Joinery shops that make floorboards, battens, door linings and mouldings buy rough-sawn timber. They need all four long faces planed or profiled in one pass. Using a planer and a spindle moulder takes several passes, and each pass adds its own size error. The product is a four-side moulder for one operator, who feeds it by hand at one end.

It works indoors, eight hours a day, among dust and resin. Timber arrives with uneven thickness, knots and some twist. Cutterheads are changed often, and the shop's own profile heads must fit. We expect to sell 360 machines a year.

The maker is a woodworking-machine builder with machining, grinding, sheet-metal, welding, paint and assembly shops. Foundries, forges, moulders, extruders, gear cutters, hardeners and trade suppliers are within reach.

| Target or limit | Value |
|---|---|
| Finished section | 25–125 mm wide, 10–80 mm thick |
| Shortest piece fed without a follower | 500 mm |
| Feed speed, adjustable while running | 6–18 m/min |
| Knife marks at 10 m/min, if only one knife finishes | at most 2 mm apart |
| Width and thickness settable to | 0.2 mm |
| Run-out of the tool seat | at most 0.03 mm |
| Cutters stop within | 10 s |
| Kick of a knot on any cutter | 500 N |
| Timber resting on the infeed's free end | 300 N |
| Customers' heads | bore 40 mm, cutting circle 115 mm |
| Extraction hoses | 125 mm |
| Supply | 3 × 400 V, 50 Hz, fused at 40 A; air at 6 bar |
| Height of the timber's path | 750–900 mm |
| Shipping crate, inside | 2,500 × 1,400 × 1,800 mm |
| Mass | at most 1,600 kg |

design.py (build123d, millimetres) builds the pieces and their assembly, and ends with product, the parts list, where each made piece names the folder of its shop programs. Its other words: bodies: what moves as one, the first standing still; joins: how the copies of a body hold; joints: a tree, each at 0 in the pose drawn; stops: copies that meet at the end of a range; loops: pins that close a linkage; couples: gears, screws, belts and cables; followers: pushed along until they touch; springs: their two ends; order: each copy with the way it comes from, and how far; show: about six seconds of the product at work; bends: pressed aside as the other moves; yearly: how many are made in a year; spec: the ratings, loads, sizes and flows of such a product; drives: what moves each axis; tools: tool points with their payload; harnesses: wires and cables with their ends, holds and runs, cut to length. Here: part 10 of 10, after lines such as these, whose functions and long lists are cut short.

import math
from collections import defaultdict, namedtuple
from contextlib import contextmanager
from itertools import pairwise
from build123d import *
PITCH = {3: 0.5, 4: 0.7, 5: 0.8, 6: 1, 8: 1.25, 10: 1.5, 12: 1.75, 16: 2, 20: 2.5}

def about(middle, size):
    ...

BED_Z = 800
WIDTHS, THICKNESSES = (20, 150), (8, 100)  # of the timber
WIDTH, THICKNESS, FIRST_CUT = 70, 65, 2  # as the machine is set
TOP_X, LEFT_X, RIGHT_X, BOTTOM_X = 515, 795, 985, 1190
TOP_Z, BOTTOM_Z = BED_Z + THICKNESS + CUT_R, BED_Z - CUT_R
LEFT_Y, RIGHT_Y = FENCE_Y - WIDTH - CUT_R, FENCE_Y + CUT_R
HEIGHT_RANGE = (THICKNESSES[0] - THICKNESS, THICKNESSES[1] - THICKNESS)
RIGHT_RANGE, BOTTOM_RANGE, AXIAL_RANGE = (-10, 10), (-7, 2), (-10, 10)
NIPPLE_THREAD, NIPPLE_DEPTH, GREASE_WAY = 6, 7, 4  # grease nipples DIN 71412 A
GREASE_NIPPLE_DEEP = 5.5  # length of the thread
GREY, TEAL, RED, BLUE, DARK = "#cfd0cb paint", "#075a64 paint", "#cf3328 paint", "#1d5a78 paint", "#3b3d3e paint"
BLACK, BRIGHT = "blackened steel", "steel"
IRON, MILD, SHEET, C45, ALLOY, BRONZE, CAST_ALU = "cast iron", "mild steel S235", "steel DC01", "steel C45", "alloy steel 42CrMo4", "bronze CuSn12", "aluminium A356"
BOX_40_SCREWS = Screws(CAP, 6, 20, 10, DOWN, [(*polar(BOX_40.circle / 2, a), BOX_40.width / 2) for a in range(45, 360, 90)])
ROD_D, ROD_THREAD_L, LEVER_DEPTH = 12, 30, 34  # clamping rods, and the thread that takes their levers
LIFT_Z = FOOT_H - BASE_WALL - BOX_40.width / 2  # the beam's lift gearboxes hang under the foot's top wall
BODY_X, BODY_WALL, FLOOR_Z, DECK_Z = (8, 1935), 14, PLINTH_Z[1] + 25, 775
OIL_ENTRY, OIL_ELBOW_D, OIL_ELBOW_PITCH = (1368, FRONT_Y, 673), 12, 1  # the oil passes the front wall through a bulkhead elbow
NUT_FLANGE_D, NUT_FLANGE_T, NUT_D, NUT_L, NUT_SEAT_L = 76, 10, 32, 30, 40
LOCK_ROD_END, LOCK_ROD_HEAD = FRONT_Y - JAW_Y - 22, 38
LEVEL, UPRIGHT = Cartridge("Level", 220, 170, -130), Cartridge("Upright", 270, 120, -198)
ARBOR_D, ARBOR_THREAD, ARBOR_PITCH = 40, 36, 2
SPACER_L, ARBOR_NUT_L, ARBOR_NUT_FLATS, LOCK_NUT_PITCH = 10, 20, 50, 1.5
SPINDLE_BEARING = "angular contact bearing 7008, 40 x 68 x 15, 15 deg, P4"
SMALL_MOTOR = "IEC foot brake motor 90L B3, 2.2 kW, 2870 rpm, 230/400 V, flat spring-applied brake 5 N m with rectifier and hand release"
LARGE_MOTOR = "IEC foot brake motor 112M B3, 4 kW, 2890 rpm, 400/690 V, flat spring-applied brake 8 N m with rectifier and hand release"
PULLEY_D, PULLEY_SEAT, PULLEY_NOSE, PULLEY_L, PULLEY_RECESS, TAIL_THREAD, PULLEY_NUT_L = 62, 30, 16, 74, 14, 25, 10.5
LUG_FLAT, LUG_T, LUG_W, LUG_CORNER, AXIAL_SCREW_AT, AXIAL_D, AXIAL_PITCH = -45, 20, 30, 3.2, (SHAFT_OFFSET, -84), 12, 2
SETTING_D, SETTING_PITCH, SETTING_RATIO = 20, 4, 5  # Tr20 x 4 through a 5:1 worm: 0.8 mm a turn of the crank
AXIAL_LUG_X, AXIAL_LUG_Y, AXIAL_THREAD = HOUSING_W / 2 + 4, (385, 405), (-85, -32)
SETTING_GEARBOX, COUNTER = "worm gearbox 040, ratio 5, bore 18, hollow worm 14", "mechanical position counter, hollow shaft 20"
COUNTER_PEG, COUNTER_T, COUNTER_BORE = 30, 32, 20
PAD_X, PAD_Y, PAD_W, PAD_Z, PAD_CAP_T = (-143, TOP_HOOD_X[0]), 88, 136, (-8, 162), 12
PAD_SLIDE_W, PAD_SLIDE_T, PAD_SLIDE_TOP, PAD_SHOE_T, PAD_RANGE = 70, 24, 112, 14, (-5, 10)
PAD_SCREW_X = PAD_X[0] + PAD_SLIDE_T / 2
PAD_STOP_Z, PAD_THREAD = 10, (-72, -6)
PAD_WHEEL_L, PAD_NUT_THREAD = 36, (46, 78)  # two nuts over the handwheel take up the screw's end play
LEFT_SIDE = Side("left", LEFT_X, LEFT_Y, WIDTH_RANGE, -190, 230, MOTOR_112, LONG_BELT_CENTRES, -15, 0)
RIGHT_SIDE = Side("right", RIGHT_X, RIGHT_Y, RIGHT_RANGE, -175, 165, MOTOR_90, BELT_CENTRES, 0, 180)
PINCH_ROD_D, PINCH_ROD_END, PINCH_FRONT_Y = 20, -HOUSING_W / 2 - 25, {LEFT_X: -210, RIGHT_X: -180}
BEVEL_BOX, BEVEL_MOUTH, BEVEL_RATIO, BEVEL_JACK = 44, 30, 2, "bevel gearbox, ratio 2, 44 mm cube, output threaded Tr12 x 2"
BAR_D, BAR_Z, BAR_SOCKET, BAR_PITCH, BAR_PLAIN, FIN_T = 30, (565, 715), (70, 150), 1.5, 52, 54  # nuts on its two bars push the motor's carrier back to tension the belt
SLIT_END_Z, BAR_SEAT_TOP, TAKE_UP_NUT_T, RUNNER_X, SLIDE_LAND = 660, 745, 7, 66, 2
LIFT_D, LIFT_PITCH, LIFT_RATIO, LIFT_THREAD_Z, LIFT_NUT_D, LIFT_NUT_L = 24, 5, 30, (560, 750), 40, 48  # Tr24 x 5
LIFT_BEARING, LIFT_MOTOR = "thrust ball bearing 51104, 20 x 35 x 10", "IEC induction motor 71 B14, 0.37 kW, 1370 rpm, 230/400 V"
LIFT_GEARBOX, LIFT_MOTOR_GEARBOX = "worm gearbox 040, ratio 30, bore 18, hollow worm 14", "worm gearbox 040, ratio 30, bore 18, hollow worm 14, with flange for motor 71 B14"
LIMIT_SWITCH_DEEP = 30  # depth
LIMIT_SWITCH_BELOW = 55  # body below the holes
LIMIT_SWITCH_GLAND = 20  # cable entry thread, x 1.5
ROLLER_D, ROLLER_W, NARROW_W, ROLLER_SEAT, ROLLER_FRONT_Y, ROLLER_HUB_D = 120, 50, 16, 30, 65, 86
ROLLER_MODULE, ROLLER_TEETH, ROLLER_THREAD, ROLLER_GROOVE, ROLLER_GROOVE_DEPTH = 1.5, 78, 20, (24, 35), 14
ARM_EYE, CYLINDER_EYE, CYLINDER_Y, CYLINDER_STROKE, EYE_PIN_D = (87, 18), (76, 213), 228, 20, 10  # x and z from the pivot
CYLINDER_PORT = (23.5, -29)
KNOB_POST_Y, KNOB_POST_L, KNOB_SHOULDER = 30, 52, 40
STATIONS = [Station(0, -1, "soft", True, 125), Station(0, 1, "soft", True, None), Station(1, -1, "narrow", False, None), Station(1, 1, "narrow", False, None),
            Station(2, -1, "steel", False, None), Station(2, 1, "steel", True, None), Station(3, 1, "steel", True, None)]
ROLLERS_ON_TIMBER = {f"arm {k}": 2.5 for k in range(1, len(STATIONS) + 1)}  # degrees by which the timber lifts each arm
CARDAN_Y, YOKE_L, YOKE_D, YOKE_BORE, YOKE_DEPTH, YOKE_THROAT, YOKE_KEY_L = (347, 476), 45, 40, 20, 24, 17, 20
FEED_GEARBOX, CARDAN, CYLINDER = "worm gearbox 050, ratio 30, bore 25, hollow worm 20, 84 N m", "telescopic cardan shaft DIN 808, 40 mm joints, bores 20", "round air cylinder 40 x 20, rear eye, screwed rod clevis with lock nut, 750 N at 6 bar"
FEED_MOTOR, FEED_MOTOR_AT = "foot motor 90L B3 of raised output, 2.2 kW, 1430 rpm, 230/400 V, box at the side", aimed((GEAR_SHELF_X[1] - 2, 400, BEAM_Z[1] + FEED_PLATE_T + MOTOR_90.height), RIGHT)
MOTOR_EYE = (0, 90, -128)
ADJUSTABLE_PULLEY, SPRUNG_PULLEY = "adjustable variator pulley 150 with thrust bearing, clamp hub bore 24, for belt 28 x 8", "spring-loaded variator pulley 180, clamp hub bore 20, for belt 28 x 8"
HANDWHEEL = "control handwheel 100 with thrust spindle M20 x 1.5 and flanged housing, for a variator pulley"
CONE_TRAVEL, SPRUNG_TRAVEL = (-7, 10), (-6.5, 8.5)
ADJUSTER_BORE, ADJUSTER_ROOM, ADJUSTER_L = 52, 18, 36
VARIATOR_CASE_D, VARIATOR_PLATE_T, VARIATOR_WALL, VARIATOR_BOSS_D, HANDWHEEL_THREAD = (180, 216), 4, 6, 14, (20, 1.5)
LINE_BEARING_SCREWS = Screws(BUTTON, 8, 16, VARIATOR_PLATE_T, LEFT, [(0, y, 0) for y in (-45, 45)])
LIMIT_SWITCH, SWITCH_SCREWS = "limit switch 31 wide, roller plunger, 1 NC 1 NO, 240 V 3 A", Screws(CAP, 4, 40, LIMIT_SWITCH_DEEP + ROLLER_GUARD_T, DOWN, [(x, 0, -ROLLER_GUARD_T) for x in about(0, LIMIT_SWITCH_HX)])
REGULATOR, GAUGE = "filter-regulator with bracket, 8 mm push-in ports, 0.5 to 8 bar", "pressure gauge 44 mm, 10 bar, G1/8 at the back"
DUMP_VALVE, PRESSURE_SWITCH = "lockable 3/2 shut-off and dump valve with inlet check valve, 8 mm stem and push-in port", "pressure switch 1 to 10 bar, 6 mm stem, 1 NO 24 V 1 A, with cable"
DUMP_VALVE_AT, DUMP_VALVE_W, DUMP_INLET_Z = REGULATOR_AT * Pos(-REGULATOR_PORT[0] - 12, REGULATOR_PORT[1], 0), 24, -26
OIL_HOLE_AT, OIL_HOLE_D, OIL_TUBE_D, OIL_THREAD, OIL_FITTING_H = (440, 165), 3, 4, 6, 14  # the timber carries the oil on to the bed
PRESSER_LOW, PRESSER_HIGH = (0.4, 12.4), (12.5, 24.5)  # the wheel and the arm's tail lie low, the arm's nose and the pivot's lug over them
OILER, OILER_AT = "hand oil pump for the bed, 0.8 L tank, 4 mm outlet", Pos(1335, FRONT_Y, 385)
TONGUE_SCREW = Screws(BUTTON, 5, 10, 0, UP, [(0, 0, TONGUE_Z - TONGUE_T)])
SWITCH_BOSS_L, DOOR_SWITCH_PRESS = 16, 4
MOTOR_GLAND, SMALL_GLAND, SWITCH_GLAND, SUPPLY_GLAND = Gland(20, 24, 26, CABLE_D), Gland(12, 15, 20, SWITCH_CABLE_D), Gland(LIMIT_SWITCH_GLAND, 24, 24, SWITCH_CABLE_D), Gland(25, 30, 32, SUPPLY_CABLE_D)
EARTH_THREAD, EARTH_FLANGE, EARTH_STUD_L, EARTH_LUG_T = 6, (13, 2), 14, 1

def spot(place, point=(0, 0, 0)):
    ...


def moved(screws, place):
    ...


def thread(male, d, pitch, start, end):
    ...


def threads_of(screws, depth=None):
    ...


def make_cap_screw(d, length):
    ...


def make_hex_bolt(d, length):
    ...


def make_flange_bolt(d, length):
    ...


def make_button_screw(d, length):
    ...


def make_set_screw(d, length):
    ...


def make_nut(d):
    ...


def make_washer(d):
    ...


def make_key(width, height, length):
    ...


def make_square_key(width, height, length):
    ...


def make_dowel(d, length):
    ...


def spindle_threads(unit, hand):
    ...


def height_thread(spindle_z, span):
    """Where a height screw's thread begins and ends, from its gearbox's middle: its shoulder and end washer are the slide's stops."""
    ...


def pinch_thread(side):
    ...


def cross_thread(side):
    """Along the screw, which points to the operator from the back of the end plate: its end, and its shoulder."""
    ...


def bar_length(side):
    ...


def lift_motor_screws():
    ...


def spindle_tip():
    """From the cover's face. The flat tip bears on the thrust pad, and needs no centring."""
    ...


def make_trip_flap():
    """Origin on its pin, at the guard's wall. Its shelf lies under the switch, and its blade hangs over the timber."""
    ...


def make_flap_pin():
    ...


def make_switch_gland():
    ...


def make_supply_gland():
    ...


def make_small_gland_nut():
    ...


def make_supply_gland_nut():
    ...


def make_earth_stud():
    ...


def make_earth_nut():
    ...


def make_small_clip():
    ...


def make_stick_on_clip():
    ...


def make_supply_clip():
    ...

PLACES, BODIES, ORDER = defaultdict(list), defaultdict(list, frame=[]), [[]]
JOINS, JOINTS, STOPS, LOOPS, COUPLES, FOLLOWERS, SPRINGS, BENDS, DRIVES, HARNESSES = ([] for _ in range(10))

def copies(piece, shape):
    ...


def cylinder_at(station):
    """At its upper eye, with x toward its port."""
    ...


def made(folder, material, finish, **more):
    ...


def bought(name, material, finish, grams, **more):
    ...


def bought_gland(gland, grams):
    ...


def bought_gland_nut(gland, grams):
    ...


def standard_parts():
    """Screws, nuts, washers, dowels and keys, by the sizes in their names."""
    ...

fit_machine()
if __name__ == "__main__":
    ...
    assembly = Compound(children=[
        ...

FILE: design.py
        *copies("Small gland nut", make_small_gland_nut()),  # Small gland nut
        *copies("Switch gland", make_switch_gland()),  # Switch gland
        *copies("Supply gland", make_supply_gland()),  # Supply gland
        *copies("Supply gland nut", make_supply_gland_nut()),  # Supply gland nut
        *copies("Supply clip", make_supply_clip()),  # Supply clip
        *copies("Small clip", make_small_clip()),  # Small clip
        *copies("Stick-on clip", make_stick_on_clip()),  # Stick-on clip
        *copies("Earth stud", make_earth_stud()),  # Earth stud
        *copies("Earth nut", make_earth_nut()),  # Earth nut
        *copies("Trip flap", make_trip_flap()),  # Trip flap
        *copies("Flap pin", make_flap_pin()),  # Flap pin
        *copies("Button screw M4x6", make_button_screw(4, 6)),  # Button screw M4x6
        *copies("Button screw M5x10", make_button_screw(5, 10)),  # Button screw M5x10
        *copies("Button screw M6x10", make_button_screw(6, 10)),  # Button screw M6x10
        *copies("Button screw M6x12", make_button_screw(6, 12)),  # Button screw M6x12
        *copies("Button screw M6x16", make_button_screw(6, 16)),  # Button screw M6x16
        *copies("Button screw M8x16", make_button_screw(8, 16)),  # Button screw M8x16
        *copies("Cap screw M4x10", make_cap_screw(4, 10)),  # Cap screw M4x10
        *copies("Cap screw M4x12", make_cap_screw(4, 12)),  # Cap screw M4x12
        *copies("Cap screw M4x35", make_cap_screw(4, 35)),  # Cap screw M4x35
        *copies("Cap screw M4x40", make_cap_screw(4, 40)),  # Cap screw M4x40
        *copies("Cap screw M4x50", make_cap_screw(4, 50)),  # Cap screw M4x50
        *copies("Cap screw M5x12", make_cap_screw(5, 12)),  # Cap screw M5x12
        *copies("Cap screw M5x20", make_cap_screw(5, 20)),  # Cap screw M5x20
        *copies("Cap screw M5x25", make_cap_screw(5, 25)),  # Cap screw M5x25
        *copies("Cap screw M6x12", make_cap_screw(6, 12)),  # Cap screw M6x12
        *copies("Cap screw M6x16", make_cap_screw(6, 16)),  # Cap screw M6x16
        *copies("Cap screw M6x20", make_cap_screw(6, 20)),  # Cap screw M6x20
        *copies("Cap screw M6x25", make_cap_screw(6, 25)),  # Cap screw M6x25
        *copies("Cap screw M6x40", make_cap_screw(6, 40)),  # Cap screw M6x40
        *copies("Cap screw M6x50", make_cap_screw(6, 50)),  # Cap screw M6x50
        *copies("Cap screw M8x16", make_cap_screw(8, 16)),  # Cap screw M8x16
        *copies("Cap screw M8x20", make_cap_screw(8, 20)),  # Cap screw M8x20
        *copies("Cap screw M8x25", make_cap_screw(8, 25)),  # Cap screw M8x25
        *copies("Cap screw M10x30", make_cap_screw(10, 30)),  # Cap screw M10x30
        *copies("Cap screw M10x130", make_cap_screw(10, 130)),  # Cap screw M10x130
        *copies("Cap screw M12x25", make_cap_screw(12, 25)),  # Cap screw M12x25
        *copies("Cap screw M12x30", make_cap_screw(12, 30)),  # Cap screw M12x30
        *copies("Dowel 4x8", make_dowel(4, 8)),  # Dowel 4x8
        *copies("Dowel 6x16", make_dowel(6, 16)),  # Dowel 6x16
        *copies("Dowel 6x36", make_dowel(6, 36)),  # Dowel 6x36
        *copies("Dowel 10x24", make_dowel(10, 24)),  # Dowel 10x24
        *copies("Flange bolt M8x40", make_flange_bolt(8, 40)),  # Flange bolt M8x40
        *copies("Flange bolt M10x45", make_flange_bolt(10, 45)),  # Flange bolt M10x45
        *copies("Hex bolt M6x16", make_hex_bolt(6, 16)),  # Hex bolt M6x16
        *copies("Hex bolt M8x16", make_hex_bolt(8, 16)),  # Hex bolt M8x16
        *copies("Hex bolt M8x20", make_hex_bolt(8, 20)),  # Hex bolt M8x20
        *copies("Hex bolt M8x30", make_hex_bolt(8, 30)),  # Hex bolt M8x30
        *copies("Hex bolt M10x20", make_hex_bolt(10, 20)),  # Hex bolt M10x20
        *copies("Hex bolt M10x30", make_hex_bolt(10, 30)),  # Hex bolt M10x30
        *copies("Hex bolt M10x35", make_hex_bolt(10, 35)),  # Hex bolt M10x35
        *copies("Hex bolt M10x50", make_hex_bolt(10, 50)),  # Hex bolt M10x50
        *copies("Hex bolt M10x80", make_hex_bolt(10, 80)),  # Hex bolt M10x80
        *copies("Hex bolt M12x30", make_hex_bolt(12, 30)),  # Hex bolt M12x30
        *copies("Hex bolt M12x35", make_hex_bolt(12, 35)),  # Hex bolt M12x35
        *copies("Hex bolt M12x45", make_hex_bolt(12, 45)),  # Hex bolt M12x45
        *copies("Hex bolt M16x50", make_hex_bolt(16, 50)),  # Hex bolt M16x50
        *copies("Key 5x5x40", make_key(5, 5, 40)),  # Key 5x5x40
        *copies("Key 6x6x40", make_key(6, 6, 40)),  # Key 6x6x40
        *copies("Key 8x7x40", make_key(8, 7, 40)),  # Key 8x7x40
        *copies("Key 8x7x125", make_key(8, 7, 125)),  # Key 8x7x125
        *copies("Square key 6x6x20", make_square_key(6, 6, 20)),  # Square key 6x6x20
        *copies("Nut M8", make_nut(8)),  # Nut M8
        *copies("Nut M10", make_nut(10)),  # Nut M10
        *copies("Nut M12", make_nut(12)),  # Nut M12
        *copies("Nut M16", make_nut(16)),  # Nut M16
        *copies("Nut M20", make_nut(20)),  # Nut M20
        *copies("Set screw M4x12", make_set_screw(4, 12)),  # Set screw M4x12
        *copies("Set screw M5x5", make_set_screw(5, 5)),  # Set screw M5x5
        *copies("Set screw M5x6", make_set_screw(5, 6)),  # Set screw M5x6
        *copies("Set screw M6x6", make_set_screw(6, 6)),  # Set screw M6x6
        *copies("Set screw M6x10", make_set_screw(6, 10)),  # Set screw M6x10
        *copies("Set screw M6x16", make_set_screw(6, 16)),  # Set screw M6x16
        *copies("Set screw M8x10", make_set_screw(8, 10)),  # Set screw M8x10
        *copies("Set screw M8x12", make_set_screw(8, 12)),  # Set screw M8x12
        *copies("Set screw M8x20", make_set_screw(8, 20)),  # Set screw M8x20
        *copies("Set screw M8x35", make_set_screw(8, 35)),  # Set screw M8x35
        *copies("Set screw M10x10", make_set_screw(10, 10)),  # Set screw M10x10
        *copies("Set screw M10x12", make_set_screw(10, 12)),  # Set screw M10x12
        *copies("Set screw M10x50", make_set_screw(10, 50)),  # Set screw M10x50
        *copies("Washer M20", make_washer(20)),  # Washer M20
    ])

product = {
    "name": "Four-side moulder",
    "yearly": 360,  # 30 machines a month
    "pieces": {
        "End washer": made("end_washer", C45, BLACK),
        "Hub washer": made("hub_washer", C45, BRIGHT),
        "Collar 14": bought("slit clamp collar 14 x 30 x 11", "steel", BLACK, 45),
        "Collar 20": bought("slit clamp collar 20 x 36 x 11", "steel", BLACK, 60),
        "Large lever": bought("adjustable clamping lever M12 x 30, lever 125 mm, zinc", "zinc", "black paint", 300, threads=[thread(True, 12, 1.75, 0, -30)]),
        "Small lever": bought("adjustable clamping lever M10 x 25, lever 82 mm, zinc", "zinc", "black paint", 160, threads=[thread(True, 10, 1.5, 0, -25)]),
        "Star knob": bought("five-lobe knob 50, M10 threaded bush", "PA6", "black plastic", 42, threads=[thread(False, 10, 1.5, 0, 18)]),
        "Grease nipple": bought("grease nipple M6, DIN 71412 A, straight", "zinc steel", "zinc steel", 3.1, threads=[thread(True, NIPPLE_THREAD, PITCH[NIPPLE_THREAD], -GREASE_NIPPLE_DEEP, 0)]),
        "Outfeed foot": made("outfeed_foot", MILD, TEAL),
        "Infeed foot": made("infeed_foot", MILD, TEAL),
        "Foot plate": made("foot_plate", MILD, TEAL),
        "Front rail": made("front_rail", MILD, TEAL),
        "Rear rail": made("rear_rail", MILD, TEAL),
        "Rail cap": made("rail_cap", MILD, TEAL),
        "Plinth rail": made("plinth_rail", MILD, TEAL),
        "Plinth cap": made("plinth_cap", MILD, TEAL),
        "Plinth cheek": made("plinth_cheek", MILD, TEAL),
        "Plinth web": made("plinth_web", MILD, TEAL),
        "Crank post": made("crank_post", MILD, TEAL),
        "Post plate": made("post_plate", "aluminium 5052-H32", "#77746c aluminium"),
        "Gearbox angle": made("gearbox_angle", MILD, TEAL),
        "Lift outrigger": made("lift_outrigger", MILD, TEAL),
        "Bearing cup": made("bearing_cup", C45, BLACK),
        "Body": made("body", IRON, GREY),
        "Bed plate": made("bed_plate", C45, "#4a4a46 steel"),
        "Outfeed fence": made("outfeed_fence", C45, "chrome"),
        "Middle fence": made("middle_fence", C45, "chrome"),
        "Apron cover": made("apron_cover", SHEET, GREY),
        "End cover": made("end_cover", SHEET, GREY),
        "Top spindle": made("top_spindle", ALLOY, BRIGHT, threads=spindle_threads(LEVEL, 1)),
        "Bottom spindle": made("bottom_spindle", ALLOY, BRIGHT, threads=spindle_threads(LEVEL, -1)),
        "Right spindle": made("right_spindle", ALLOY, BRIGHT, threads=spindle_threads(UPRIGHT, 1)),
        "Left spindle": made("left_spindle", ALLOY, BRIGHT, threads=spindle_threads(UPRIGHT, -1)),
        "Level barrel": made("level_barrel", C45, BRIGHT),
        "Upright barrel": made("upright_barrel", C45, BRIGHT),
        "Axial nut": made("axial_nut", BRONZE, "bronze", threads=[thread(False, AXIAL_D, AXIAL_PITCH, *[(*AXIAL_SCREW_AT, z) for z in about(0, LUG_T)])]),
        "Nose cap": made("nose_cap", C45, BLACK),
        "Tail cap": made("tail_cap", C45, BLACK),
        "Bearing 7008 inner": bought(SPINDLE_BEARING, "bearing steel", BRIGHT, 105),
        "Bearing 7008 outer": bought(SPINDLE_BEARING, "bearing steel", BRIGHT, 86),
        "Bearing 6007 inner": {"bought": "BEARING 6007"},
        "Bearing 6007 outer": {"bought": "BEARING 6007"},
        "Preload spring": bought("bearing preload wave washer 51 x 61, free height 4, 250 N", "spring steel", BLACK, 6),
        "Bearing nut": bought("precision lock nut M40 x 1.5 with three radial locking screws", "steel", BLACK, 85, threads=[thread(False, 40, 1.5, 0, 9)]),
        "Pulley nut": bought("self-locking shaft nut GUK M25 x 1.5, nylon insert", "steel", BLACK, 38, threads=[thread(False, TAIL_THREAD, 1.5, 0, PULLEY_NUT_L)]),
        "Spindle pulley": made("spindle_pulley", C45, BLACK),
        "Motor pulley 24": made("motor_pulley_24", IRON, BLACK),
        "Motor pulley 28": made("motor_pulley_28", IRON, BLACK),
        "Short belt": bought("endless flat belt 30 x 2 x 867", "rubber", "#2f5d3a rubber", 60),
        "Long belt": bought("endless flat belt 30 x 2 x 1265", "rubber", "#2f5d3a rubber", 90),
        "Motor 90 case": bought(SMALL_MOTOR, "aluminium", DARK, 11850),
        "Motor 90 shaft": bought(SMALL_MOTOR, C45, BRIGHT, 4350),
        "Motor 112 case": bought(LARGE_MOTOR, "aluminium", DARK, 22570),
        "Motor 112 shaft": bought(LARGE_MOTOR, C45, BRIGHT, 8410),
        "Level cutterhead": made("level_cutterhead", C45, BRIGHT),
        "Upright cutterhead": made("upright_cutterhead", C45, BRIGHT),
        "Level knife": made("level_knife", "high-speed steel M2", BRIGHT),
        "Upright knife": made("upright_knife", "high-speed steel M2", BRIGHT),
        "Level wedge": made("level_wedge", C45, BLACK),
        "Upright wedge": made("upright_wedge", C45, BLACK),
        "Arbor spacer": made("arbor_spacer", C45, BLACK),
        "Arbor nut": made("arbor_nut", C45, BLACK, threads=[thread(False, ARBOR_THREAD, ARBOR_PITCH, 0, ARBOR_NUT_L)]),
        "Left hand arbor nut": made("left_hand_arbor_nut", C45, BLACK, threads=[thread(False, ARBOR_THREAD, ARBOR_PITCH, 0, ARBOR_NUT_L) | {"left": True}]),
        "Spindle saddle": made("spindle_saddle", IRON, GREY),
        "Saddle gib": made("saddle_gib", IRON, BRIGHT),
        "Way wiper": made("way_wiper", "felt", "grey felt"),
        "Wiper plate": made("wiper_plate", SHEET, "zinc steel"),
        "Slide nut": made("slide_nut", BRONZE, GREY, threads=[thread(False, SETTING_D, SETTING_PITCH, -NUT_FLANGE_T, NUT_L)]),
        "Top height screw": made("top_height_screw", C45, BRIGHT, threads=[thread(True, SETTING_D, SETTING_PITCH, *height_thread(TOP_Z, HEIGHT_RANGE))]),
        "Bottom height screw": made("bottom_height_screw", C45, BRIGHT, threads=[thread(True, SETTING_D, SETTING_PITCH, *height_thread(BOTTOM_Z, BOTTOM_RANGE))]),
        "Setting gearbox case": bought(SETTING_GEARBOX, "aluminium", GREY, 1380, threads=threads_of(moved(BOX_40_SCREWS, Rot(180, 0, 0)))),
        "Setting gearbox wheel": bought(SETTING_GEARBOX, "cast iron and bronze", BRIGHT, 310),
        "Setting gearbox worm": bought(SETTING_GEARBOX, "case-hardening steel", BRIGHT, 276),
        "Crank shaft": made("crank_shaft", C45, BLACK),
        "Counter case": bought(COUNTER, "PA6", "#f26a21 plastic", 90),
        "Counter hub": bought(COUNTER, "steel", BLACK, 60, threads=[thread(False, 5, 0.8, (10, 0, COUNTER_T + 6), (17, 0, COUNTER_T + 6))]),
        "Axial screw": made("axial_screw", C45, BLACK, threads=[thread(True, AXIAL_D, AXIAL_PITCH, *AXIAL_THREAD)]),
        "Top motor plate": made("top_motor_plate", MILD, GREY),
        "Bottom motor plate": made("bottom_motor_plate", MILD, GREY),
        "Jack block": made("jack_block", MILD, GREY),
        "Belt guard": made("belt_guard", SHEET, GREY),
        "Top guard lid": made("top_guard_lid", SHEET, GREY),
        "Bottom guard lid": made("bottom_guard_lid", SHEET, GREY),
        "Lock rod": made("lock_rod", C45, BLACK, threads=[thread(True, ROD_D, PITCH[ROD_D], LOCK_ROD_END, LOCK_ROD_END + ROD_THREAD_L)]),
        "Lock washer": made("lock_washer", C45, BLACK),
        "Lock jaw": made("lock_jaw", C45, BLACK, threads=[thread(False, 12, 1.75, (0, 0, 0), (0, 12, 0))]),
        "Top hood": made("top_hood", IRON, GREY),
        "Top cover": made("top_cover", CAST_ALU, RED),
        "Cover grip": bought("cylindrical grip 22 x 50, M8 x 16 stud", "bakelite", "black plastic", 30, threads=[thread(True, 8, 1.25, 0, -16)]),
        "Bottom cover": made("bottom_cover", CAST_ALU, RED),
        "Chip breaker": made("chip_breaker", IRON, "black paint"),
        "Breaker arm": made("breaker_arm", MILD, BLACK),
        "Breaker spacer": made("breaker_spacer", C45, BLACK),
        "Breaker pin": made("breaker_pin", C45, BRIGHT),
        "Pad guide": made("pad_guide", IRON, GREY),
        "Pad cap": made("pad_cap", MILD, GREY),
        "Pad slide": made("pad_slide", IRON, GREY, threads=[thread(False, 12, 1.75, (PAD_SCREW_X, PAD_Y, PAD_SLIDE_TOP), (PAD_SCREW_X, PAD_Y, PAD_SLIDE_TOP - 38))]),
        "Pad shoe": made("pad_shoe", C45, "chrome"),
        "Pad screw": made("pad_screw", C45, BRIGHT, threads=[thread(True, 12, PITCH[12], *span) for span in (PAD_THREAD, PAD_NUT_THREAD)]),
        "Pad handwheel": bought("flat handwheel 70, bore 12, M6 set screw", "steel", BLACK, 190, threads=[thread(False, 6, 1, (6, 0, 12), (12, 0, 12))]),
        "Left slide": made("left_slide", IRON, "#b0a99c steel", threads=pinch_thread(LEFT_SIDE)),
        "Right slide": made("right_slide", IRON, "#b0a99c steel", threads=pinch_thread(RIGHT_SIDE)),
        "Slide gib": made("slide_gib", IRON, GREY),
        "Left end plate": made("left_end_plate", MILD, GREY),
        "Right end plate": made("right_end_plate", MILD, GREY),
        "Legend plate": made("legend_plate", "brass C260", "#a48c72 brass"),
        "Thrust cap": made("thrust_cap", C45, GREY),
        "Counter cap": made("counter_cap", C45, GREY),
        "Locking cap": made("locking_cap", C45, GREY),
        "Lock strap": made("lock_strap", C45, BLACK),
        "Left cross screw": made("left_cross_screw", C45, BLACK, threads=[thread(True, SETTING_D, SETTING_PITCH, *cross_thread(LEFT_SIDE))]),
        "Right cross screw": made("right_cross_screw", C45, BLACK, threads=[thread(True, SETTING_D, SETTING_PITCH, *cross_thread(RIGHT_SIDE))]),
        "Left axial shaft": made("left_axial_shaft", C45, BLACK),
        "Right axial shaft": made("right_axial_shaft", C45, BLACK),
        "Dial": made("dial", "aluminium 6061-T6", "aluminium"),
        "Left pinch rod": made("left_pinch_rod", C45, BLACK, threads=[thread(True, ROD_D, PITCH[ROD_D], PINCH_ROD_END, PINCH_ROD_END + ROD_THREAD_L)]),
        "Right pinch rod": made("right_pinch_rod", C45, BLACK, threads=[thread(True, ROD_D, PITCH[ROD_D], PINCH_ROD_END, PINCH_ROD_END + ROD_THREAD_L)]),
        "Bevel jack case": bought(BEVEL_JACK, "aluminium", "aluminium", 190),
        "Bevel jack pinion": bought(BEVEL_JACK, "steel", BRIGHT, 20),
        "Bevel jack screw": bought(BEVEL_JACK, "steel", BRIGHT, 120, threads=[thread(True, AXIAL_D, AXIAL_PITCH, 30, 128)]),
        "Left motor carrier": made("left_motor_carrier", MILD, GREY),
        "Right motor carrier": made("right_motor_carrier", MILD, GREY),
        "Left carrier bar": made("left_carrier_bar", C45, BLACK, threads=[thread(True, BAR_D, BAR_PITCH, 0, bar_length(LEFT_SIDE) - BAR_PLAIN)]),

        "Right carrier bar": made("right_carrier_bar", C45, BLACK, threads=[thread(True, BAR_D, BAR_PITCH, 0, bar_length(RIGHT_SIDE) - BAR_PLAIN)]),
        "Take-up nut": bought("lock nut KM6, M30 x 1.5", "steel", BLACK, 43, threads=[thread(False, BAR_D, BAR_PITCH, 0, TAKE_UP_NUT_T)]),
        "Left belt tray": made("left_belt_tray", SHEET, GREY),
        "Right belt tray": made("right_belt_tray", SHEET, GREY),
        "Tray lid": made("tray_lid", SHEET, GREY),
        "Left belt cover": made("left_belt_cover", SHEET, GREY),
        "Right belt cover": made("right_belt_cover", SHEET, GREY),
        "Left hood": made("left_hood", IRON, GREY),
        "Right hood": made("right_hood", IRON, GREY),
        "Hood cap": made("hood_cap", CAST_ALU, RED),
        "Column": made("column", C45, "chrome"),
        "Column cap": made("column_cap", MILD, GREY),
        "Lift nut": made("lift_nut", BRONZE, "bronze", threads=[thread(False, LIFT_D, LIFT_PITCH, -12, LIFT_NUT_L)]),
        "Lift screw": made("lift_screw", C45, BRIGHT, threads=[thread(True, LIFT_D, LIFT_PITCH, *[z - LIFT_Z for z in LIFT_THREAD_Z])]),
        "Thrust bearing balls": bought(LIFT_BEARING, "bearing steel", BRIGHT, 9.8),
        "Thrust bearing seat": bought(LIFT_BEARING, "bearing steel", BRIGHT, 14.4),
        "Thrust bearing race": bought(LIFT_BEARING, "bearing steel", BRIGHT, 14.8),
        "Lift gearbox case": bought(LIFT_GEARBOX, "aluminium", GREY, 1380, threads=threads_of(BOX_40_SCREWS)),
        "Lift gearbox wheel": bought(LIFT_GEARBOX, "cast iron and bronze", BRIGHT, 310),
        "Lift gearbox worm": bought(LIFT_GEARBOX, "case-hardening steel", BRIGHT, 276),
        "Lift drive case": bought(LIFT_MOTOR_GEARBOX, "aluminium", GREY, 1380, threads=threads_of(BOX_40_SCREWS)),
        "Lift drive wheel": bought(LIFT_MOTOR_GEARBOX, "cast iron and bronze", BRIGHT, 310),
        "Lift drive worm": bought(LIFT_MOTOR_GEARBOX, "case-hardening steel", BRIGHT, 276),
        "Lift motor case": bought(LIFT_MOTOR, "aluminium", DARK, 5280, threads=threads_of(lift_motor_screws())),
        "Lift motor cowl": bought(LIFT_MOTOR, "mild steel", DARK, 180),
        "Lift motor shaft": bought(LIFT_MOTOR, C45, BRIGHT, 540),
        "Lift shaft": made("lift_shaft", C45, BRIGHT),
        "Limit plate": made("limit_plate", MILD, GREY),
        "Limit cam": made("limit_cam", MILD, BLACK),
        "Head stop": made("head_stop", MILD, GREY),
        "Beam tube": made("beam_tube", MILD, GREY),
        "Beam end plate": made("beam_end_plate", MILD, GREY),
        "Beam cap": made("beam_cap", MILD, GREY),
        "Beam rib": made("beam_rib", MILD, GREY),
        "Gearbox shelf": made("gearbox_shelf", MILD, GREY),
        "Rear cover": made("rear_cover", SHEET, GREY),
        "Hanger": made("hanger", IRON, GREY),
        "Pivot pin": made("pivot_pin", C45, BRIGHT),
        "Trailing arm": made("trailing_arm", "ductile iron", GREY),
        "Leading arm": made("leading_arm", "ductile iron", GREY),
        "Arm bush": bought("wrapped dry bush ISO 3547 20 x 23 x 25, PTFE on sintered bronze", "bronze", "bronze", 20),
        "Pivot spacer": made("pivot_spacer", C45, BLACK),
        "Bearing 6005 inner": {"bought": "BEARING 6005"},
        "Bearing 6005 outer": {"bought": "BEARING 6005"},
        "Roller shaft": made("roller_shaft", C45, BRIGHT, threads=[thread(True, ROLLER_THREAD, PITCH[ROLLER_THREAD], ROLLER_FRONT_Y - 22, ROLLER_FRONT_Y - 1)]),
        "Short roller shaft": made("short_roller_shaft", C45, BRIGHT),
        "Roller spacer": made("roller_spacer", C45, GREY),
        "Yoke spacer": made("yoke_spacer", C45, BLACK),
        "Roller hub": made("roller_hub", C45, "#9b9aa0 steel"),
        "Roller tyre": made("roller_tyre", "rubber PU", "#d8c62f rubber"),
        "Toothed roller": made("toothed_roller", C45, "#55565a steel"),
        "Fence roller": made("fence_roller", C45, "#55565a steel"),
        "Narrow roller": made("narrow_roller", C45, "#55565a steel"),
        "Trailing clevis": made("trailing_clevis", MILD, BLACK, threads=[thread(False, 8, 1.25, (0, KNOB_POST_Y, 5), (0, KNOB_POST_Y, 18))]),
        "Leading clevis": made("leading_clevis", MILD, BLACK, threads=[thread(False, 8, 1.25, (0, KNOB_POST_Y, 5), (0, KNOB_POST_Y, 18))]),
        "Clevis pin": made("clevis_pin", C45, BRIGHT),
        "Knob post": made("knob_post", C45, BLACK, threads=[thread(True, 8, 1.25, 0, 15), thread(True, 10, 1.5, KNOB_SHOULDER + 3, KNOB_POST_L + 16)]),
        "Cylinder body": bought(CYLINDER, "aluminium", "black paint", 260, threads=[thread(False, 9.73, 0.907, (CYLINDER_PORT[0], 0, CYLINDER_PORT[1]), (12, 0, CYLINDER_PORT[1]))]),
        "Cylinder tube": bought(CYLINDER, "aluminium", "aluminium", 35),
        "Cylinder rod": bought(CYLINDER, "steel", "#6b6a64 steel", 280),
        "Air elbow": bought("push-in elbow G1/8 for 6 mm tube", "PBT", "black plastic", 14, threads=[thread(True, 9.73, 0.907, (0, 0, 0), (-7, 0, 0))]),
        "Air tee": bought("push-in tee for 8 mm tube with a 6 mm branch and a fixing lug", "PBT", "black plastic", 16),
        "Air plug": bought("blanking plug for an 8 mm push-in fitting", "PBT", "black plastic", 1.5),
        "Cardan yoke": bought(CARDAN, "steel", BLACK, 230, threads=[thread(False, 6, 1, (0, 10, 12 - YOKE_L), (0, 20, 12 - YOKE_L))]),
        "Cardan cross": bought(CARDAN, "steel", BLACK, 60),
        "Cardan sleeve": bought(CARDAN, "steel", BLACK, 330),
        "Cardan spline": bought(CARDAN, "steel", BLACK, 260),
        "Output shaft": made("output_shaft", C45, BRIGHT),
        "Feed gearbox case": bought(FEED_GEARBOX, "aluminium", GREY, 2100),
        "Feed gearbox wheel": bought(FEED_GEARBOX, "cast iron and bronze", BRIGHT, 710),
        "Feed gearbox worm": bought(FEED_GEARBOX, "case-hardening steel", BRIGHT, 420),
        "Line shaft": made("line_shaft", C45, BRIGHT),
        "Feed motor plate": made("feed_motor_plate", MILD, GREY),
        "Feed motor case": bought(FEED_MOTOR, "aluminium", BLUE, 12000, threads=[thread(False, 8, 1.25, MOTOR_EYE, Vector(MOTOR_EYE) + (0, -16, 0))]),
        "Feed motor shaft": bought(FEED_MOTOR, C45, BRIGHT, 4500),
        "Eye bolt": bought("lifting eye bolt DIN 580 M8", "steel", "zinc steel", 60, threads=[thread(True, 8, 1.25, 0, -13)]),
        "Adjustable pulley": bought(ADJUSTABLE_PULLEY, "cast iron", BRIGHT, 1450),
        "Sliding cone": bought(ADJUSTABLE_PULLEY, "cast iron", BRIGHT, 1495),
        "Sprung pulley": bought(SPRUNG_PULLEY, "cast iron", BRIGHT, 2500),
        "Sprung cone": bought(SPRUNG_PULLEY, "cast iron", BRIGHT, 1700),
        "Variator belt": bought("wide V-belt 28 x 8 x 1035", "rubber", "black rubber", 280),
        "Speed handwheel": bought(HANDWHEEL, "steel", "black plastic", 450, threads=[thread(True, *HANDWHEEL_THREAD, spindle_tip(), ADJUSTER_L - CONE_TRAVEL[0])]),
        "Handwheel housing": bought(HANDWHEEL, "cast iron", "black paint", 380, threads=[thread(False, *HANDWHEEL_THREAD, ADJUSTER_ROOM, ADJUSTER_L)]),
        "Variator plate": made("variator_plate", MILD, RED),
        "Variator cover": made("variator_cover", CAST_ALU, RED),
        "Line bearing housing": bought("oval flange bearing unit, bore 20, tapped M8 at 90", "cast iron", BLUE, 320, threads=threads_of(LINE_BEARING_SCREWS, 13)),
        "Line bearing insert": bought("oval flange bearing unit, bore 20, tapped M8 at 90", "bearing steel", BRIGHT, 130, threads=[thread(False, 5, 0.8, (-10, 0, -28), (-15, 0, -28))]),
        "Hold-down bar": made("hold_down_bar", MILD, BLACK),
        "Hold-down flange": made("hold_down_flange", MILD, BLACK),
        "Hold-down clamp": made("hold_down_clamp", MILD, BLACK),
        "Hold-down tube": made("hold_down_tube", C45, BLACK),
        "Hold-down plunger": made("hold_down_plunger", C45, "#6d6d6d steel", threads=[thread(True, 10, 1.5, 140, 158)]),
        "Pressure spring": made("pressure_spring", "spring steel", BLACK),
        "Hold-down wheel": made("hold_down_wheel", "PA6 cast", "#d9a93a plastic"),
        "Axle screw": bought("shoulder screw ISO 7379 10 x 20, M8", "steel", BRIGHT, 26, threads=[thread(True, 8, 1.25, 0, -12)]),
        "Guard arm": made("guard_arm", MILD, GREY),
        "Roller guard": made("roller_guard", SHEET, GREY),
        "Ball knob": bought("ball knob 28, M8 x 16 stud", "bakelite", "#e8452c plastic", 22, threads=[thread(True, 8, 1.25, 0, -16)]),
        "Limit switch body": bought(LIMIT_SWITCH, "PA6-GF30", "black plastic", 95, threads=[thread(False, LIMIT_SWITCH_GLAND, 1.5, *[(0, depth - LIMIT_SWITCH_BELOW, LIMIT_SWITCH_DEEP / 2) for depth in (0, 9)])]),
        "Limit switch plunger": bought(LIMIT_SWITCH, "stainless steel", BRIGHT, 13),
        "Switch plate": made("switch_plate", MILD, BLACK),
        "Regulator": bought(REGULATOR, "aluminium", "aluminium", 260, threads=[thread(False, 9.73, 0.907, (0, -61, 0), (0, -52, 0))]),
        "Regulator knob": bought(REGULATOR, "acetal", "#3f62b5 plastic", 15),
        "Dump valve": bought(DUMP_VALVE, "PBT", "black plastic", 35),
        "Dump knob": bought(DUMP_VALVE, "PA6", "black plastic", 10),
        "Pressure switch": bought(PRESSURE_SWITCH, "PBT", "black plastic", 30),
        "Gauge case": bought(GAUGE, "steel", "black paint", 60, threads=[thread(True, 9.73, 0.907, 0, -8)]),
        "Gauge dial": bought(GAUGE, "aluminium", "white paint", 8),
        "Recoil hose": bought("PU recoil hose 8 x 5, 3 m", "TPU", "#f4552c plastic", 110),
        "Blow gun": bought("air blow gun with hanging eye", "acetal", "#f0b32c plastic", 110),
        "Gun peg": bought("shoulder screw ISO 7379 10 x 50, M8", "steel", BLACK, 45, threads=[thread(True, 8, 1.25, 0, -10)]),
        "Infeed table": made("infeed_table", IRON, GREY),
        "Table plate": made("table_plate", C45, "#4a4a46 steel"),
        "Way screw": bought("shoulder screw ISO 7379 12 x 20, M10", "steel", BLACK, 40, threads=[thread(True, 10, 1.5, 0, -16)]),
        "Eccentric": made("eccentric", C45, BRIGHT),
        "Eccentric shaft": made("eccentric_shaft", MILD, GREY),
        "Handle disc": made("handle_disc", MILD, GREY),
        "Table handle": made("table_handle", MILD, "#4c4a46 steel"),
        "Large washer": bought("large washer ISO 7093 M10", "steel", "zinc steel", 12),
        "Infeed fence": made("infeed_fence", MILD, "#4a4a46 steel"),
        "Fence tab": made("fence_tab", MILD, "#4a4a46 steel"),
        "Presser bracket": made("presser_bracket", IRON, GREY),
        "Presser housing": made("presser_housing", MILD, GREY),
        "Presser lug": made("presser_lug", MILD, GREY),
        "Spring seat": made("spring_seat", MILD, BLACK),
        "Presser plunger": made("presser_plunger", C45, BLACK),
        "Presser arm": made("presser_arm", MILD, BLACK),
        "Presser wheel": made("presser_wheel", C45, BLACK, threads=[thread(False, 8, PITCH[8], *PRESSER_LOW)]),
        "Presser screw": bought("shoulder screw ISO 7379 10 x 12, M8", "steel", BRIGHT, 21, threads=[thread(True, 8, PITCH[8], 0, -11)]),
        "Guide bracket": made("guide_bracket", MILD, BLACK),
        "Side guide": made("side_guide", MILD, BLACK),
        "Guard block": made("guard_block", MILD, GREY),
        "Guard bar": made("guard_bar", MILD, GREY),
        "Cutter guard": made("cutter_guard", "aluminium 6061-T6", RED),
        "Guard cover": made("guard_cover", MILD, RED),
        "Oiler tank": bought(OILER, "PC", "#6e2f2a plastic", 900),
        "Oiler lid": bought(OILER, "aluminium", "#b4b1a2 paint", 450),
        "Oiler knob": bought(OILER, "PP", "#e0a930 plastic", 20),
        "Oil fitting": bought("compression fitting M6 for a 4 mm oil tube", "brass", "brass", 8, threads=[thread(True, OIL_THREAD, PITCH[OIL_THREAD], 0, -6)]),
        "Oil elbow": bought("push-in bulkhead elbow M12 x 1 for 4 mm tube", "PBT", "#1d4f8c plastic", 14, threads=[thread(True, OIL_ELBOW_D, OIL_ELBOW_PITCH, 0, -BODY_WALL)]),
        "Tube grommet": bought("rubber sleeve 4 x 25 x 14", "rubber NBR", "black rubber", 8),
        "Cabinet shelf": made("cabinet_shelf", MILD, GREY),
        "Cabinet shell": made("cabinet_shell", SHEET, GREY),
        "Cabinet side": made("cabinet_side", SHEET, GREY),
        "Cabinet switch side": made("cabinet_switch_side", SHEET, GREY),
        "Door jamb": made("door_jamb", SHEET, GREY),
        "Button panel": made("button_panel", "aluminium 5052-H32", "#7488cf paint"),
        "Cabinet door": made("cabinet_door", SHEET, GREY),
        "Hinge pin half": bought("weld-on hinge 12 x 60 with a stop at 180 degrees", MILD, GREY, 30),
        "Hinge socket half": bought("weld-on hinge 12 x 60 with a stop at 180 degrees", MILD, GREY, 25),
        "Door lock barrel": bought("quarter-turn cabinet lock, 22 mm", "zinc", "chrome", 40, threads=[thread(True, 22, 1.5, 0, -14)]),
        "Door lock spindle": bought("quarter-turn cabinet lock, 22 mm", "zinc", "chrome", 14, threads=threads_of(TONGUE_SCREW)),
        "Door lock tongue": bought("tongue 29 for a quarter-turn lock, 7 mm square", "steel", "zinc steel", 10),
        "Panel nut": bought("panel nut M22 x 1.5", "brass", "zinc steel", 5, threads=[thread(False, 22, 1.5, 0, 4)]),
        "Button bezel": bought("front ring for a 22 mm operator", "zinc", "chrome", 16),
        "Contact block": bought("contact block with fixing collar and spring terminals for a 22 mm operator, 10 A", "PA6", "black plastic", 22, threads=[thread(False, 22, 1.5, 0, -16)]),
        "Lamp block": bought("LED block with fixing collar and spring terminals for a 22 mm pilot light, 24 V 0.4 W", "PA6", "black plastic", 20, threads=[thread(False, 22, 1.5, 0, -16)]),
        "Green button": bought("22 mm push button head, green, momentary", "PC", "#178a52 plastic", 14, threads=[thread(True, 22, 1.5, 0, -18)]),
        "Red button": bought("22 mm push button head, red, momentary", "PC", "#d62f2a plastic", 14, threads=[thread(True, 22, 1.5, 0, -18)]),
        "White lens": bought("22 mm pilot light head, white, 24 V", "PC", "white plastic", 14, threads=[thread(True, 22, 1.5, 0, -18)]),
        "Amber lens": bought("22 mm pilot light head, amber, 24 V", "PC", "#eda04a plastic", 14, threads=[thread(True, 22, 1.5, 0, -18)]),
        "Stop mushroom": bought("22 mm emergency stop head, 40 mm mushroom, latching", "PC", "#d62f2a plastic", 30, threads=[thread(True, 22, 1.5, 0, -18)]),
        "Selector knob": bought("22 mm selector head, two positions", "PA6", "black plastic", 16, threads=[thread(True, 22, 1.5, 0, -18)]),
        "Isolator handle": bought("lockable handle for a main switch, 22 mm fixing", "PA6", "#d62f2a plastic", 70, threads=[thread(True, 22, 1.5, 0, -16)]),
        "Isolator": bought("main switch 3-pole 400 V 40 A with 24 V shunt trip", "PA6", "grey plastic", 340, threads=[thread(False, 22, 1.5, (0, 0, 0), (0, 16, 0))]),
        "Weld boss": bought("weld boss 14 x 12, M6", MILD, GREY, 12, threads=[thread(False, 6, 1, 0, 12)]),
        "Chassis plate": made("chassis_plate", "galvanised steel DX51D", "zinc steel"),
        "DIN rail": bought("top-hat rail EN 60715, 35 x 7.5 x 380", "steel", "zinc steel", 125),
        "Rail stop": bought("screwed end stop for a 35 mm rail", "PA6", "grey plastic", 9, threads=[thread(False, 4, 0.7, (0, 7.5, 0), (0, 24, 0))]),
        "Motor breaker": bought("motor protection breaker 3-pole 400 V with auxiliary contact and push-in terminals, 45 mm, set to its motor", "PA6", "grey plastic", 270),
        "Control breaker": bought("circuit breaker 3-pole 400 V 4 A with push-in terminals, 45 mm", "PA6", "white plastic", 250),
        "Contactor": bought("contactor 3-pole 400 V 12 A AC-3 with 2 NO and 2 NC auxiliary contacts, coil 24 V DC", "PA6", "dark grey plastic", 480),
        "Power supply": bought("rail power supply 400 V to 24 V 5 A 120 W", "aluminium", "aluminium", 600),
        "Safety relay": bought("two-channel emergency stop relay 24 V, 6 A, with signal contact", "PA6", "yellow plastic", 190),
        "Control terminals": bought("block of two rail terminals and an earth terminal, 2.5 mm2 24 A", "PA6", "grey plastic", 35),
        "Cable terminals": bought("block of three rail terminals and an earth terminal, 6 mm2 41 A", "PA6", "grey plastic", 60),
        "Cable gland": bought_gland(MOTOR_GLAND, 12),
        "Gland nut": bought_gland_nut(MOTOR_GLAND, 3),
        "Cable clamp": bought("split cable clamp for four cables of 9.5 mm", "PP", "black plastic", 20),
        "Cable clip": bought("P-clip for a 9.5 mm cable, M5", "PA6", "black plastic", 2),
        "Door gasket": bought("self-adhesive EPDM foam strip 10 x 6", "foam", "black rubber", 20),
        "Tie bar": made("tie_bar", MILD, GREY),
        "Switch boss": bought("weld boss 10 x 16, M4", MILD, GREY, 8, threads=[thread(False, 4, 0.7, 0, SWITCH_BOSS_L)]),
        "Comb busbar": bought("insulated three-phase plug-in comb busbar 63 A for seven breakers, with feeder terminal", "PA6", "grey plastic", 230),
        "Wire duct": bought("slotted wiring duct 37 x 80 x 375", "PVC", "grey plastic", 150),
        "Upright duct": bought("slotted wiring duct 37 x 80 x 375, two fingers broken out", "PVC", "grey plastic", 148),
        "Duct lid": bought("snap lid for a 37 mm wiring duct, 375 long", "PVC", "grey plastic", 30),
        "Small gland": bought_gland(SMALL_GLAND, 4),
        "Small gland nut": bought_gland_nut(SMALL_GLAND, 1),
        "Switch gland": bought_gland(SWITCH_GLAND, 13),
        "Supply gland": bought_gland(SUPPLY_GLAND, 19),
        "Supply gland nut": bought_gland_nut(SUPPLY_GLAND, 3),
        "Supply clip": bought("P-clip for a 16 mm cable, M6", "PA6", "black plastic", 4),
        "Small clip": bought("P-clip for a 5.6 mm cable, M5", "PA6", "black plastic", 1),
        "Stick-on clip": bought("self-adhesive clip for a 5.6 mm cable", "PA6", "black plastic", 1),
        "Earth stud": bought("flanged earthing weld stud M6 x 14, copper plated", MILD, "copper", 4.5, threads=[thread(True, EARTH_THREAD, 1, EARTH_FLANGE[1], EARTH_STUD_L)]),
        "Earth nut": bought("serrated flange nut M6", "steel", "zinc steel", 3.5, threads=[thread(False, EARTH_THREAD, 1, 0, EARTH_THREAD)]),
        "Trip flap": made("trip_flap", SHEET, GREY),
        "Flap pin": made("flap_pin", MILD, BLACK),
        "Shaft guard": made("shaft_guard", SHEET, GREY),
        **standard_parts(),
    },
    "bodies": dict(BODIES),
    "joins": JOINS,
    "joints": JOINTS,
    "stops": STOPS,
    "loops": LOOPS,
    "couples": COUPLES,
    "followers": FOLLOWERS,
    "springs": SPRINGS,
    "bends": BENDS,
    "drives": DRIVES,
    "tools": [
        {"on": "Table plate-1", "at": [1800, 130, BED_Z - FIRST_CUT], "payload_kg": 35},  # 3 m of 150 x 100 oak
        {"on": "Top spindle-1", "at": [TOP_X, 130, TOP_Z], "payload_kg": 3},  # what a profile head may weigh over the planing head
        {"on": "Left spindle-1", "at": [LEFT_X, LEFT_Y, 850], "payload_kg": 3},
    ],
    # Mains: 3 x 400 V 50 Hz + PE, 31 A, fused at 40 A in the shop, by 4 x 10 mm2 to the main switch, and from there to the breakers' comb.
    # Control: 24 V DC 5 A with 0 V earthed, from the rail supply behind a 4 A breaker, in 0.75 mm2. Air: the shop's, 6 bar, to the dump valve beside the regulator.
    # Top and left motors, 4 kW 7.9 A: a motor breaker and a contactor each, 4 x 1.5 mm2. Bottom and right motors, 2.2 kW 4.6 A: the same. Their brakes close when the contactor opens.
    # Feed motor, 2.2 kW 5 A, and lift motor, 0.37 kW 1.1 A: a motor breaker and two contactors that lock each other out, 4 x 1.5 mm2.
    # Emergency stop, two channels, the air pressure switch and any tripped breaker: they open the safety relay, which feeds every coil, and light the fault lamp. Control on resets it.
    # Start buttons latch their spindles; forward latches the feed if the selector is at run and all cutters run, and else inches. Reverse, up and down work while they are held and all cutters are off.
    # Thickness switch: in the coil circuit of forward. Upper and lower beam switches: in those of up and down; the head switch also in that of down. Each by 2 x 0.75 mm2.
    # Cabinet door switch: closes as the door opens, and trips the main switch.
    # Earth: the supply's core on a stud of its own; studs and wires from the cabinet to the chassis, door and body, and from the body to the beam.
    "harnesses": HARNESSES,
    "order": ORDER[0],
    "show": [
        {"move": {"beam": 15, **dict.fromkeys(("side guide", "cutter guard", "presser slide 1", "presser slide 2"), -70), **ROLLERS_ON_TIMBER}, "seconds": 1},
        {"move": {"top crank": -15 * 360 * SETTING_RATIO / SETTING_PITCH, "left screw": -70 * 360 / SETTING_PITCH}, "seconds": 2},
        {"move": {"feed": 360, "bottom spindle": 1080, "right spindle": 1080, "left spindle": -1080, "top spindle": 1080, **ROLLERS_ON_TIMBER}, "seconds": 3, "steady": True},
    ],
    "spec": {
        "size": [2490, None, None],  # it goes into a crate of 2,500 x 1,400 x 1,800
        "grams": 1400000,
        "volts": 400,
        "watts": 14970,
        "work": [
            {"drive": "top crank", "by": "hand", "out": "top slide", "travel": THICKNESSES[1] - THICKNESSES[0]},
            {"drive": "left screw", "by": "hand", "out": "left slide", "travel": WIDTHS[1] - WIDTHS[0]},
            {"drive": "beam", "by": "motor", "out": "beam", "travel": THICKNESSES[1] - THICKNESSES[0], "newtons": 4000, "rated": 15000},  # the beam's own weight
        ],
        "flows": [{"of": "air", "bar": 6, "in": spot(DUMP_VALVE_AT, (0, 0, DUMP_INLET_Z + 2)), "out": spot(cylinder_at(STATIONS[0]), (0, 0, CYLINDER_STROKE / 2 - 94)), "bore": 4}],  # to the farthest cylinder
        "mates": [["Top spindle-1", "saw arbor 40"], ["Left spindle-1", "saw arbor 40"], ["Level barrel-1", "housing seat 7008"], ["Motor pulley 28-1", "keyed hub 28"], ["Button panel-1", "22 hole"]],
        "loads": [{"on": "Level cutterhead-2", "newtons": 600, "way": [0, 0, 1]}, {"on": "Table plate-1", "newtons": 350, "way": [0, 0, -1]}],  # a knot under the top cutter; the heaviest timber
    },
}
